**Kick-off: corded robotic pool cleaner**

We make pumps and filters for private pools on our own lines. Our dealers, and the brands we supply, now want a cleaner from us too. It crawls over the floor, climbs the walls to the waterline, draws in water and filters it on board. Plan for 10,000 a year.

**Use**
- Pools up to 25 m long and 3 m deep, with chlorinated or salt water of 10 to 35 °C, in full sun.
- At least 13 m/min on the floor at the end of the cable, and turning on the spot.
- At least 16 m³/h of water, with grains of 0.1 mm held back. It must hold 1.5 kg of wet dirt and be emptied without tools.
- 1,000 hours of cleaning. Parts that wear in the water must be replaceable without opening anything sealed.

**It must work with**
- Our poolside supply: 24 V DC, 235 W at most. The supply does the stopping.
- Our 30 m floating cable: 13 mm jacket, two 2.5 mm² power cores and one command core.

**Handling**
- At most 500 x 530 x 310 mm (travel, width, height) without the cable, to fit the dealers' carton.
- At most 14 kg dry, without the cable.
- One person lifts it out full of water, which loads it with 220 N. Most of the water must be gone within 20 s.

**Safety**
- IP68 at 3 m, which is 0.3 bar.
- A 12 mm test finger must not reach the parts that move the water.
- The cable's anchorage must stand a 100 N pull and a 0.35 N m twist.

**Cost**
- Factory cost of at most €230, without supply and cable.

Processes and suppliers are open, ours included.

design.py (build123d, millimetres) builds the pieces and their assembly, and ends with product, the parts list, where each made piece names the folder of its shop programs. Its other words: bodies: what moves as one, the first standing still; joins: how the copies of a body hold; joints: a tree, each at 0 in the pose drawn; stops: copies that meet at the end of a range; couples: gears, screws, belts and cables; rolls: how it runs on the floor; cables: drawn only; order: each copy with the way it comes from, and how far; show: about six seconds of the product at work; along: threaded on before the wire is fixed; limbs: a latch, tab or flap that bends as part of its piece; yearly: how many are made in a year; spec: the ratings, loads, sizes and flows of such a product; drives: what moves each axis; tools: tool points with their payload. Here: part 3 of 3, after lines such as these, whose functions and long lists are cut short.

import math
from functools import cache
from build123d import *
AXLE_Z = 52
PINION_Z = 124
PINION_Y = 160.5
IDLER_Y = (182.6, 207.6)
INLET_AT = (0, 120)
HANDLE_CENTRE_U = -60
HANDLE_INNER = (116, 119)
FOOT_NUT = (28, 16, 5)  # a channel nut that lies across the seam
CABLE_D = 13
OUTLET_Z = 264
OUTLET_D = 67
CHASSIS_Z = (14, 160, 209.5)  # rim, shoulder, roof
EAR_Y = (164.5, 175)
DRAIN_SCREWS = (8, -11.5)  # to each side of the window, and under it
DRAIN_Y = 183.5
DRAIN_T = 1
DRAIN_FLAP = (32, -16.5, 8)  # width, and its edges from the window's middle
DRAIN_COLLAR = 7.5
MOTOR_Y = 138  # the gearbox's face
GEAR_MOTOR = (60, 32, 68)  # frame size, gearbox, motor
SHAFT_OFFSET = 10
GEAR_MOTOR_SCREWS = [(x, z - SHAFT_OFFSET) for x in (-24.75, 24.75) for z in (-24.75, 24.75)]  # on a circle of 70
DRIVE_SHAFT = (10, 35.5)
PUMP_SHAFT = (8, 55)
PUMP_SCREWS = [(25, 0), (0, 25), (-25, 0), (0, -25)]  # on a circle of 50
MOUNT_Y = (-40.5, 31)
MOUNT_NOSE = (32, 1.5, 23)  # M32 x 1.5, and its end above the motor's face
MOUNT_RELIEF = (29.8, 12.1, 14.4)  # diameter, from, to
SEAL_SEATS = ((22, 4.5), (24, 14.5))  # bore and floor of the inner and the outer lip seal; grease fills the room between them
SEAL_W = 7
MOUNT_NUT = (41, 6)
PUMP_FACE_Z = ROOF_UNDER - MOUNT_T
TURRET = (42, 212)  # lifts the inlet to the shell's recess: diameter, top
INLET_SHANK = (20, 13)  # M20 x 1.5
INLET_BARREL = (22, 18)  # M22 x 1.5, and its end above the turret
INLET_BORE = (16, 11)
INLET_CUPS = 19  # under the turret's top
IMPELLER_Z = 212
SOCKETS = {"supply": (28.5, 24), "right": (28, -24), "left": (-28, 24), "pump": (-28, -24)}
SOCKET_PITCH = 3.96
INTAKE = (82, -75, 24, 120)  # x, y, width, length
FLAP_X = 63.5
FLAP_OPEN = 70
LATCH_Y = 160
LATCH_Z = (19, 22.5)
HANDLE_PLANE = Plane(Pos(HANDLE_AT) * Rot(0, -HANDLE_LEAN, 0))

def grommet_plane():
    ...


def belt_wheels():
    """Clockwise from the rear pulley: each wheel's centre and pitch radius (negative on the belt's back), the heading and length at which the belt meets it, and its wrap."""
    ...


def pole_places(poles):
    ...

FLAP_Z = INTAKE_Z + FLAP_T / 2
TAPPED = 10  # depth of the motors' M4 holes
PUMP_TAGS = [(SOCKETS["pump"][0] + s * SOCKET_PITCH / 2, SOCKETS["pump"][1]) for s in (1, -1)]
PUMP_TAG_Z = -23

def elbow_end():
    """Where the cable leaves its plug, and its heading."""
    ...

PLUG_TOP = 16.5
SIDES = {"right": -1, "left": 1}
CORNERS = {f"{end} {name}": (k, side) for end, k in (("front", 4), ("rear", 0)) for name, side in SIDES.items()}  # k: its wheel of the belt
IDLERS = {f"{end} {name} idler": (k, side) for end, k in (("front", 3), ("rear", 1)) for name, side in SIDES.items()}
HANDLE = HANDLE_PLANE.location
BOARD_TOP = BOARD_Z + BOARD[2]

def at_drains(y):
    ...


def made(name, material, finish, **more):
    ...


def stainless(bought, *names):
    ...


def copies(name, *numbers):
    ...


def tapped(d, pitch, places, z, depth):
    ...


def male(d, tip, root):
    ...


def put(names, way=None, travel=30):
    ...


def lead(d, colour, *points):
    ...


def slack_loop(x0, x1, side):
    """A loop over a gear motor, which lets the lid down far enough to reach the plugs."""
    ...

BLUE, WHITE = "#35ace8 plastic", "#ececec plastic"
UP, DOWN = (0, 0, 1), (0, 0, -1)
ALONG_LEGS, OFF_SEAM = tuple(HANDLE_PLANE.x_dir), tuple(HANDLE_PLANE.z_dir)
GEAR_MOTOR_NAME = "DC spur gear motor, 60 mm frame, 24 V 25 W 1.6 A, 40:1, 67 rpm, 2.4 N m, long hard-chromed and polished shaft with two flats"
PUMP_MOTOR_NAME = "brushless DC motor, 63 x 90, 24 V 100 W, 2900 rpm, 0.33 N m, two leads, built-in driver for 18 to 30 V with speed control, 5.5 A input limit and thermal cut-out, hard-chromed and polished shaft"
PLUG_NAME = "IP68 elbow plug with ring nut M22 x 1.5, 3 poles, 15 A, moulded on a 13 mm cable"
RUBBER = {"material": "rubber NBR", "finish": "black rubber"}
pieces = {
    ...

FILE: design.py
    **made("Roller bush", "acetal (POM)", WHITE),
    **made("Pulley", "acetal (POM)", WHITE),
    **made("Pulley flange", "acetal (POM)", WHITE),
    **made("Pinion", "acetal (POM)", WHITE),
    **made("Idler", "acetal (POM)", WHITE),
    **made("Idler sleeve", "ABS", "light grey plastic"),
    **made("Motor box", "PBT-GF30", "black plastic"),
    **made("Motor lid", "PBT-GF30", "black plastic"),
    **made("Motor mount", "aluminium 6061-T6", "dark grey anodised aluminium", threads=[male(MOUNT_NOSE[0], MOUNT_NOSE[2], MOUNT_RELIEF[2])]),
    **made("Impeller", "PBT-GF30", "black plastic"),
    **made("Control board", "FR4", "green"),
    **made("Base plate", "ABS", WHITE),
    **made("Intake flap", "acetal (POM)", "light grey plastic"),
    **made("Latch", "acetal (POM)", BLUE),
    **made("Bag hoop", "stainless steel 316", "stainless steel"),
    **made("Bag cloth", "fabric", "white fabric"),
    **made("Bag end", "fabric", "white fabric"),
    "Gear motor": {"bought": GEAR_MOTOR_NAME, "material": "steel and aluminium", "finish": "zinc steel", "grams": 1250, "threads": tapped(4, 0.7, GEAR_MOTOR_SCREWS, 0, TAPPED)},
    "Gear motor shaft": {"bought": GEAR_MOTOR_NAME, "material": "stainless steel 316", "finish": "stainless steel", "grams": 34},
    "Pump motor": {"bought": PUMP_MOTOR_NAME, "material": "steel and aluminium", "finish": "zinc steel", "grams": 1200, "threads": tapped(4, 0.7, PUMP_SCREWS, 0, TAPPED)},
    "Pump motor shaft": {"bought": PUMP_MOTOR_NAME, "material": "stainless steel 316", "finish": "stainless steel", "grams": 26, "threads": tapped(4, 0.7, [(0, 0)], PUMP_SHAFT[1], 12)},
    "Belt": {"bought": "endless timing belt T5-1120, 22 wide, polyurethane with aramid cords and cross ribs on its back", "material": "TPU", "finish": "#d9995c rubber", "grams": 78},
    **{name: {"bought": f"rotary shaft seal {shaft} x {seat} x {SEAL_W}, type A, nbr, stainless spring", **RUBBER, "grams": 5} for names, shaft in ((("Drive seal", "Outer drive seal"), DRIVE_SHAFT[0]), (("Pump seal", "Outer pump seal"), PUMP_SHAFT[0])) for name, (seat, _) in zip(names, SEAL_SEATS)},
    "Port ring": {"bought": "O-ring 31.5 x 2, NBR 70", **RUBBER, "grams": 0.4},
    "Mount washer": {"bought": "flat washer for M32, glass-filled nylon, 32.2 x 42 x 2.5", "material": "PA6-GF30", "finish": "black plastic", "grams": 2},
    "Mount nut": {"bought": "locknut M32 x 1.5, glass-filled nylon", "material": "PA6-GF30", "finish": "black plastic", "grams": 5, "threads": tapped(*MOUNT_NOSE[:2], [(0, 0)], MOUNT_NUT[1], MOUNT_NUT[1])},
    "Lid seal": {"bought": "O-ring 230 x 3, NBR 60", **RUBBER, "grams": 6},
    "Hem band": {"bought": "piping of soft closed-cell EPDM sponge, 8 mm with a sewing tape, endless", "material": "foam", "finish": "white foam", "grams": 14},
    "Inlet": {"bought": "IP68 panel connector, 3 poles, 15 A, shank M20 x 1.5", "material": "PA6", "finish": "black plastic", "grams": 16, "threads": [male(INLET_SHANK[0], -INLET_SHANK[1], 1), male(INLET_BARREL[0], INLET_BARREL[1], 4)]},
    "Inlet ring": {"bought": "flat sealing ring for an M20 shank, squeezed by a fifth to 20.2 x 27 x 1", **RUBBER, "grams": 0.3},
    "Inlet nut": {"bought": "locknut M20 x 1.5, nylon", "material": "PA6", "finish": "black plastic", "grams": 2, "threads": tapped(INLET_SHANK[0], 1.5, [(0, 0)], 6, 6)},
    "Cable plug": {"bought": PLUG_NAME, "material": "PVC", "finish": "black plastic", "grams": 26},
    "Plug collar": {"bought": PLUG_NAME, "material": "PA6", "finish": "black plastic", "grams": 4, "threads": tapped(INLET_BARREL[0], 1.5, [(0, 0)], 2, INLET_BORE[1] + 2)},
    "Supply socket": {"bought": "JST B3P-VH header, 3 poles, 10 A", "material": "PA6", "finish": "white plastic", "grams": 0.7},
    "Supply plug": {"bought": "JST VHR-3N plug with crimp contacts, 3 poles, 10 A", "material": "PA6", "finish": "white plastic", "grams": 1.3},
    "Socket": {"bought": "JST B2P-VH header, 2 poles, 10 A", "material": "PA6", "finish": "white plastic", "grams": 0.5},
    "Plug": {"bought": "JST VHR-2N plug with crimp contacts, 2 poles, 10 A", "material": "PA6", "finish": "white plastic", "grams": 0.9},
    **stainless("TAPPING 4.2x16", "Shell screw", "Cover screw", "Hanger screw", "Lid screw"),
    **stainless("TAPPING 4.2x13", "Float screw", "Keeper screw", "Latch screw"),
    **stainless("TAPPING 2.9x9.5", "Handle screw", "Outlet screw", "Flange screw", "Board screw"),
    "Drain screw": {"bought": "collar tapping screw DIN 968 ST2.9 x 6.5", "material": "stainless steel 316", "finish": "stainless steel", "grams": 0.7, "threads": [{"male": True, "d": 2.9, "pitch": -1.1, "from": [0, 0, 0], "to": [0, 0, -6.5]}]},
    **stainless("ISO10642 M4x12", "Motor screw"),  # this and the next two are bought with a locking patch
    **stainless("ISO7380 M4x12", "Impeller screw"),
    **stainless("ISO7380 M6x20", "Foot bolt"),
    **stainless("ISO7089 M12", "Cable washer"),
    **stainless("stepless ear clamp 14.0, 7 wide", "Cable clamp"),
    "Foot nut": {"bought": "channel nut M6, 28 x 16 x 5", "material": "stainless steel 316", "finish": "stainless steel", "grams": 17, "threads": tapped(6, 1, [(0, 0)], FOOT_NUT[2], FOOT_NUT[2])},
    **stainless("light wave spring 8.4 x 16, strip 0.2, free height 1.5, 25 N at 0.5", "Wave spring"),
    **stainless("large washer ISO7093 M6, 18 x 1.6", "Foot washer"),
    **stainless("large washer ISO7093 M4, 12 x 1", "Keeper washer", "Latch washer"),
    **stainless("ISO7089 M4", "Impeller washer"),
    **stainless("repair washer 4.3 x 20 x 1", "Float washer"),
}

bodies = {"chassis": ["Chassis-1"]}
joints, couples, drives, stops = [], [], [], []
MOTORS = [("Gear motor", 1, "Drive seal"), ("Gear motor", 2, "Drive seal"), ("Pump motor", 1, "Pump seal")]  # in the order of their mounts
joins = [[f"{name}-{k}", f"Motor mount-{n}", "press"] for n, (_, k, seal) in enumerate(MOTORS, 1) for name in (seal, f"Outer {seal.lower()}")]
joins += [[hoop, "Base plate-1", "glue"] for hoop in copies("Bag hoop", 1, 2, 3, 4)]  # epoxy in the sockets
joins += [[piece, "Bag cloth-1", "sew"] for piece in ("Bag end-1", "Bag end-2", "Hem band-1")]  # the cloth's edges are cut hot, and need no fold
joins += [["Hem band-1", "Base plate-1", "tie"]]  # it is stretched over the upstand and comes off with the bag
HEADERS = [("Supply socket-1", "Supply plug-1"), *zip(copies("Socket", 1, 2, 3), copies("Plug", 1, 2, 3))]
joins += [join for header, mate in HEADERS for join in ([header, "Control board-1", "solder"], [mate, header, "press"])]  # the plugs also latch


def hinge(name, members, at, axis, on="chassis", **more):
    bodies[name] = members
    joints.append({"name": name, "type": "hinge", "on": on, "moves": name, "at": list(at), "axis": list(axis), **more})


# Each side: 67 rpm x 32 / 42 teeth turns the sponges at 51 rpm, which is 16.7 m/min (15 after the cable's loss), with 3.1 N m, or 60 N at the floor;
# turning on the spot asks 15. The peak of 3 N m pulls the belt with 118 N, a fifth of what its cords and its teeth may carry.
for n, (name, side) in enumerate(SIDES.items(), 1):
    hinge(f"{name} drive", [f"Pinion-{n}", f"Gear motor shaft-{n}"], (0, side * PINION_Y, PINION_Z), (0, 1, 0))
    drives.append({"joint": f"{name} drive", "by": [f"Gear motor-{n}", f"Gear motor shaft-{n}"], "rated": 2.4, "peak": 3, "speed": 402})
for n, (name, (k, side)) in enumerate(CORNERS.items(), 1):
    members = [f"{piece}-{n}" for piece in ("Sponge", "Roller tube", "Roller float", "Roller cap", "Roller bush", "Pulley", "Pulley flange")] + [f"Roller cap-{n + 4}"] + copies("Flange screw", 3 * n - 2, 3 * n - 1, 3 * n)
    hinge(f"{name} roller", members, (belt_wheels()[0][k][0], side * EAR_Y[1], AXLE_Z), (0, 1, 0))
    joins += [[piece, f"Roller tube-{n}", "glue"] for piece in (f"Sponge-{n}", f"Roller cap-{n}", f"Roller cap-{n + 4}")] + [[f"Roller bush-{n}", f"Roller cap-{n}", "press"], [f"Roller float-{n}", f"Roller tube-{n}", "press"]]
    couples.append({"follows": f"{name} roller", "drive": f"{name.split()[1]} drive", "between": [f"Pulley-{n}", f"Pinion-{2 - n % 2}"], "belt": f"Belt-{2 - n % 2}"})
for n, (name, (k, side)) in enumerate(IDLERS.items(), 1):
    hinge(name, [f"Idler-{n}"], (belt_wheels()[0][k][0], side * sum(IDLER_Y) / 2, belt_wheels()[0][k][1]), (0, 1, 0))
    couples.append({"follows": name, "drive": f"{name.split()[1]} drive", "between": [f"Idler-{n}", f"Pinion-{2 - n % 2}"], "belt": f"Belt-{2 - n % 2}", "crossed": True})

# The pump: a pitch of 58 at 2900 rpm sweeps 27 m3/h through the duct, of which slip leaves 18 to 20.
# That is 25 W in the water, and 0.21 N m or 3.9 A at the motor, whose driver holds the speed against the cable's loss.
# Its jet (10 N) and the suction under the base (about 5 N) press the sponges on a wall.
# There the robot is 3 N heavy, and its floats pry with 0.65 N m against the 2.6 N m that hold it: the lower rollers keep 5.6 N, and climbing asks a friction of 0.45.
hinge("impeller", ["Impeller-1", "Impeller washer-1", "Impeller screw-1", "Pump motor shaft-1"], (0, 0, IMPELLER_Z), UP)
drives.append({"joint": "impeller", "by": ["Pump motor-1", "Pump motor shaft-1"], "rated": 0.33, "peak": 0.4, "speed": 17400})

bodies["base"] = ["Base plate-1", "Bag cloth-1", "Hem band-1", *copies("Bag end", 1, 2), *[c for piece in ("Bag hoop", "Keeper washer", "Keeper screw") for c in copies(piece, 1, 2, 3, 4)], *[c for piece in ("Wave spring", "Latch washer", "Latch screw") for c in copies(piece, 1, 2)]]
joints.append({"name": "base", "type": "slide", "on": "chassis", "moves": "base", "at": [0, 0, CHASSIS_Z[0]], "axis": list(DOWN), "range": [0, 150], "comes_out": True, "lifted": True, "after": {"left latch": 90, "right latch": 90}, "holds_by": ["Latch-1", "Chassis-1"]})
stops.append({"joint": "base", "at": 0, "between": ["Base plate-1", "Chassis-1"]})
for n, (s, end, name) in enumerate(((1, "front", "left"), (-1, "rear", "right")), 1):
    hinge(f"{end} flap", [f"Intake flap-{n}"], (s * FLAP_X, s * INTAKE[1], FLAP_Z), (0, -s, 0), "base", range=[0, FLAP_OPEN], holds_by="load")
    hinge(f"{name} latch", [f"Latch-{n}"], (0, s * LATCH_Y, LATCH_Z[0]), DOWN, "base", range=[0, 90], holds_by=[f"Wave spring-{n}", f"Latch-{n}"])
    stops += [{"joint": f"{end} flap", "at": a, "between": [f"Intake flap-{n}", "Base plate-1"]} for a in (0, FLAP_OPEN)]
    stops += [{"joint": f"{name} latch", "at": a, "between": [f"Latch-{n}", "Base plate-1"]} for a in (0, 90)]

# The four drains pass 1100 mm2, and empty the chassis in about 15 s.
drain_root = DRAIN_SCREWS[1] + DRAIN_COLLAR / 2 + 0.5
drain_leaf = [[-DRAIN_FLAP[0], drain_root, -1], [DRAIN_FLAP[0], DRAIN_FLAP[2] + 1, DRAIN_T + 1]]
drain_planes = [Plane(place * Pos(0, drain_root)) for place in at_drains(DRAIN_Y)]
limbs = [{"name": f"drain {n}", "of": f"Drain flap-{n}", "box": drain_leaf, "at": list(root.origin), "axis": list(root.x_dir), "range": [0, 60]} for n, root in enumerate(drain_planes, 1)]

# Rails. 24 V DC, 9.8 A (235 W) comes from the poolside supply, which also stops the robot and trips on a short, down the floating cable
# (30 m of 2 x 2.5 + 0.5 mm2, 0.43 ohm) to the 15 A inlet, and by 1.25 mm2 tails to J1 (10 A) and the 10 A fuse F1.
# At work the pump takes 3.9 A and each drive 0.8, which leaves 21.6 V. All three at their limits take 5.5 + 2 x 2.0 = 9.5 A, which leaves 19.9 V.
# 5 V and 3.3 V, 20 mA in all, come from the board's regulators U2 and U5. The third core brings the commands as 24 V pulses, by J1.1 and a divider to U1's serial input.
# Right gear motor: 2.5 A fuse F3, bridge U3 (DRV8870, limited to 2.0 A, the gearhead's 3 N m), J2, 0.75 mm2 leads. Left gear motor: F4, U4, J3, the same.
# Pump motor: 8 A fuse F2, switched by MOSFET Q1, J4, 1.25 mm2 leads. Its driver limits the input to 5.5 A, and gives the 0.4 N m only while it runs up.
# Three shunts (the pump's is read by the amplifier U8), an accelerometer and a thermistor, by which U1 stops the motors at 70 C, are the sensors.
# The floating cable is bought with its plug, grommet, washer and clamp on it. It is drawn as two lengths that end above the handle
through_grommet = Plane(HANDLE * grommet_plane().location)
outward = through_grommet.z_dir
cables = [
    lead(CABLE_D, "#2a86e0", (through_grommet.origin + outward * 3, outward), ((264, 116, 359), (0.62, 0.04, 0.78))),
    lead(CABLE_D, "black", (through_grommet.origin + outward * 3, -outward), (through_grommet.origin - outward * 30, -outward), ((112, 94, 236), (-0.85, 0.3, 0.42)), (elbow_end()[0], -elbow_end()[1])),
]
for dx, d, colour in zip(pole_places(3), (1.6, 2.6, 2.6), ("white", "black", "red")):
    (ix, iy), (sx, sy) = INLET_AT, SOCKETS["supply"]
    cables.append(lead(d, colour, ((ix + dx, iy, TURRET[1] - INLET_CUPS), DOWN), ((ix + 6 + dx, iy - 12, 154), (0.3, -1, 0)), ((22 + dx, 84, 172), (0.2, -1, 0)), ((sx + dx, 56, 155), (0, -1, -0.4)), ((sx + 3 + 0.8 * dx, 30, 132), DOWN), ((sx + dx, sy, BOARD_TOP + PLUG_TOP), DOWN)))
for s, colour in ((1, "red"), (-1, "black")):
    pin = lambda name: ((SOCKETS[name][0] + s * SOCKET_PITCH / 2, SOCKETS[name][1], BOARD_TOP + PLUG_TOP), DOWN)
    descent = lambda name: [((math.copysign(33, SOCKETS[name][0]) + 1.5 * s, math.copysign(30, SOCKETS[name][1]), 132), DOWN), pin(name)]
    cables.append(lead(2.6, colour, ((*PUMP_TAGS[s < 0], PUMP_FACE_Z + PUMP_TAG_Z), UP), *slack_loop(-28 + 2 * s, -31 + 2 * s, -1), *descent("pump")))
    for name, side in SIDES.items():
        tag = (4 * s, side * (MOTOR_Y + 8 - sum(GEAR_MOTOR[1:])), PINION_Z + GEAR_MOTOR[0] / 2 - SHAFT_OFFSET + 5)
        cables.append(lead(2, colour, (tag, UP), *slack_loop(3 * s, -side * 26 + 2 * s, side), *descent(name)))

# Each mount takes its two seals and the grease between them on the bench, and slides over the shaft onto the motor's spigot and a film of heat paste.
motor_unit = [put(["Motor box-1"]), put(["Inlet ring-1"], UP), put(["Inlet-1"], UP), put(["Inlet nut-1"], DOWN, 135)]
for n, ((motor, k, seal), way) in enumerate(zip(MOTORS, ((0, -1, 0), (0, 1, 0), UP)), 1):
    back = [-v for v in way]
    mounted = [put([f"Motor mount-{n}"]), put([f"{seal}-{k}"], way), put([f"Outer {seal.lower()}-{k}"], way), put([f"{motor}-{k}", f"{motor} shaft-{k}"], back, 60), put(copies("Motor screw", *range(4 * n - 3, 4 * n + 1)), way)]
    path = [[0, 0, -20], [0, -sum(MOUNT_Y) / 2, 0], [0, 0, -140]] if way == UP else [[37 * v for v in back], [0, 0, -90]]
    motor_unit += [{"group": f"motor {n}", "steps": mounted}, {"put": [f"@motor {n}"], "path": path}, *[put([f"{piece}-{n}"], way, 50) for piece in ("Port ring", "Mount washer", "Mount nut")]]
board = [put(["Control board-1"]), put([header for header, _ in HEADERS], UP)]
lid = [put(["Motor lid-1"]), {"group": "board", "steps": board}, put(["@board"], UP), put(copies("Board screw", *range(1, 6)), UP), put([mate for _, mate in HEADERS], UP), put(["Lid seal-1"], UP)]
motor_unit += [{"group": "lid", "steps": lid}, put(["@lid"], DOWN), put(copies("Lid screw", *range(1, 13)), DOWN)]

# The cable comes in with the handle, and is plugged in once the shell is on. Belts and then idlers go on with their sleeves turned slack, which are then turned until the belt is taut.
order = [put(["Chassis-1"]), {"group": "motor unit", "steps": motor_unit}, put(["@motor unit"], DOWN, 230), put(copies("Hanger screw", 1, 2, 3, 4), UP)]
order += [put(copies("Float", 1, 2), UP, 110), put(copies("Float washer", 1, 2, 3, 4), UP), put(copies("Float screw", 1, 2, 3, 4), UP)]
for n, (name, (k, side)) in enumerate(CORNERS.items(), 1):
    way, back = (0, side, 0), (0, -side, 0)
    roller = [put([f"Roller tube-{n}"]), put([f"Roller float-{n}"], way, 140), put([f"Sponge-{n}"], way, 150), put([f"Roller cap-{n}"], back), put([f"Roller cap-{n + 4}"], way), put([f"Roller bush-{n}"], back)]
    order += [{"group": f"{name} roller", "steps": roller}, put([f"@{name} roller"], (1 if k else -1, 0, 0), 90), put([f"Pulley-{n}"], way, 50)]
order.append(put(copies("Rod", 1, 2), (0, -1, 0), 450))
for n, (name, side) in enumerate(SIDES.items(), 1):
    way, four = (0, side, 0), range(4 * n - 3, 4 * n + 1)
    order += [put(copies("Drain flap", 2 * n - 1, 2 * n), way, 45), put(copies("Drain screw", *four), way, 45), put([f"Pinion-{n}"], way, 60), put(copies("Idler sleeve", n, n + 2), way, 45), put([f"Belt-{n}"], way, 45), put(copies("Idler", n, n + 2), way, 45)]
    order += [put(copies("Pulley flange", n, n + 2), way), put(copies("Flange screw", *range(3 * n - 2, 3 * n + 1), *range(3 * n + 4, 3 * n + 7)), way), put([f"{name.title()} cover-1"], way, 40), put(copies("Cover screw", *four), way, 50)]
under_seam, under_feet = [-v for v in OFF_SEAM], [-v for v in ALONG_LEGS]
handle = [put(["Handle top-1"]), put(copies("Foot nut", 1, 2), under_seam), put(["Grommet-1"], under_seam), put(["Cable washer-1"], under_seam), put(["Cable clamp-1"], under_seam), put(["Handle bottom-1"], under_seam), put(copies("Handle screw", 1, 2, 3, 4, 5), under_seam)]
shell = [put(["Shell-1"]), {"group": "handle", "steps": handle}, put(["@handle"], ALONG_LEGS), put(copies("Foot washer", 1, 2), under_feet), put(copies("Foot bolt", 1, 2), under_feet)]
order += [put(["Crown float-1"], UP, 60), {"group": "shell", "steps": shell}, put(["@shell"], UP, 160), put(copies("Shell screw", 1, 2, 3, 4), DOWN, 225), put(["Cable plug-1", "Plug collar-1"], UP, 50)]
order += [put(["Impeller-1"], UP, 60), put(["Impeller washer-1"], UP, 40), put(["Impeller screw-1"], UP, 45), put(["Outlet-1"], UP, 65), put(copies("Outlet screw", 1, 2), UP)]
bag = [put(["Bag cloth-1"]), put(["Bag end-1"], (0, -1, 0)), put(["Bag end-2"], (0, 1, 0)), put(["Hem band-1"], DOWN)]
base = [put(["Base plate-1"]), put(copies("Intake flap", 1, 2), UP), put(copies("Keeper washer", 1, 2, 3, 4), UP), put(copies("Keeper screw", 1, 2, 3, 4), UP), put(copies("Bag hoop", 1, 2, 3, 4), UP)]
base += [{"group": "bag", "steps": bag}, put(["@bag"], UP, 135)]
order += [{"group": "base", "steps": base}, put(["@base"], DOWN, 150), put(copies("Wave spring", 1, 2), DOWN)]
order += [{**put([f"Latch-{n}"], DOWN), "turn": {"at": [0, s * LATCH_Y, 0], "axis": list(DOWN), "angle": 90}} for n, s in ((1, 1), (2, -1))]
order += [put(copies("Latch washer", 1, 2), DOWN), put(copies("Latch screw", 1, 2), DOWN)]

product = {
    "name": "ICH 120 robotic pool cleaner",
    "yearly": 10000,
    "pieces": pieces,
    "bodies": bodies,
    "joins": joins,
    "joints": joints,
    "stops": stops,
    "couples": couples,
    "drives": drives,
    "limbs": limbs,
    "rolls": {"along": [1, 0, 0], "wheels": [[f"{name} roller", f"Sponge-{n}"] for n, name in enumerate(CORNERS, 1)], "driven_by": "front right roller"},
    "cables": cables,
    "order": order,
    "show": [
        {"move": {"impeller": 720, "front flap": 60, "rear flap": 60}, "seconds": 1},
        {"move": {"right drive": 720, "left drive": 720, "impeller": 2880}, "seconds": 2, "steady": True},
        {"move": {"right drive": 0, "left drive": 0, "impeller": 5040}, "seconds": 2, "steady": True},
        {"move": {"impeller": 5760, "front flap": 0, "rear flap": 0}, "seconds": 1},
    ],
    "tools": [{"on": "Base plate-1", "at": [0, 0, CHASSIS_Z[0]], "payload_kg": 1.5}],  # a full bag of sand and leaves
    "spec": {
        "size": [452, 490, None], "grams": 12500, "volts": 24, "watts": 235, "ip": 68,
        "loads": [
            {"on": "Handle bottom-1", "newtons": 220, "way": list(UP), "at": list(HANDLE_PLANE.from_local_coords((HANDLE_CENTRE_U + HANDLE_INNER[0], 0, -5)))},  # lifted out, full of water
            {"in": "Motor box-1", "bar": 0.3},  # 3 m deep; the water presses from outside
        ],
        "flows": [{"of": "water", "bar": 0.03, "in": [*INTAKE[:2], CHASSIS_Z[0]], "out": [OUTLET_D / 2 - 7, 0, OUTLET_Z - 2], "open": {"front flap": FLAP_OPEN, "rear flap": FLAP_OPEN}}],
    },
}
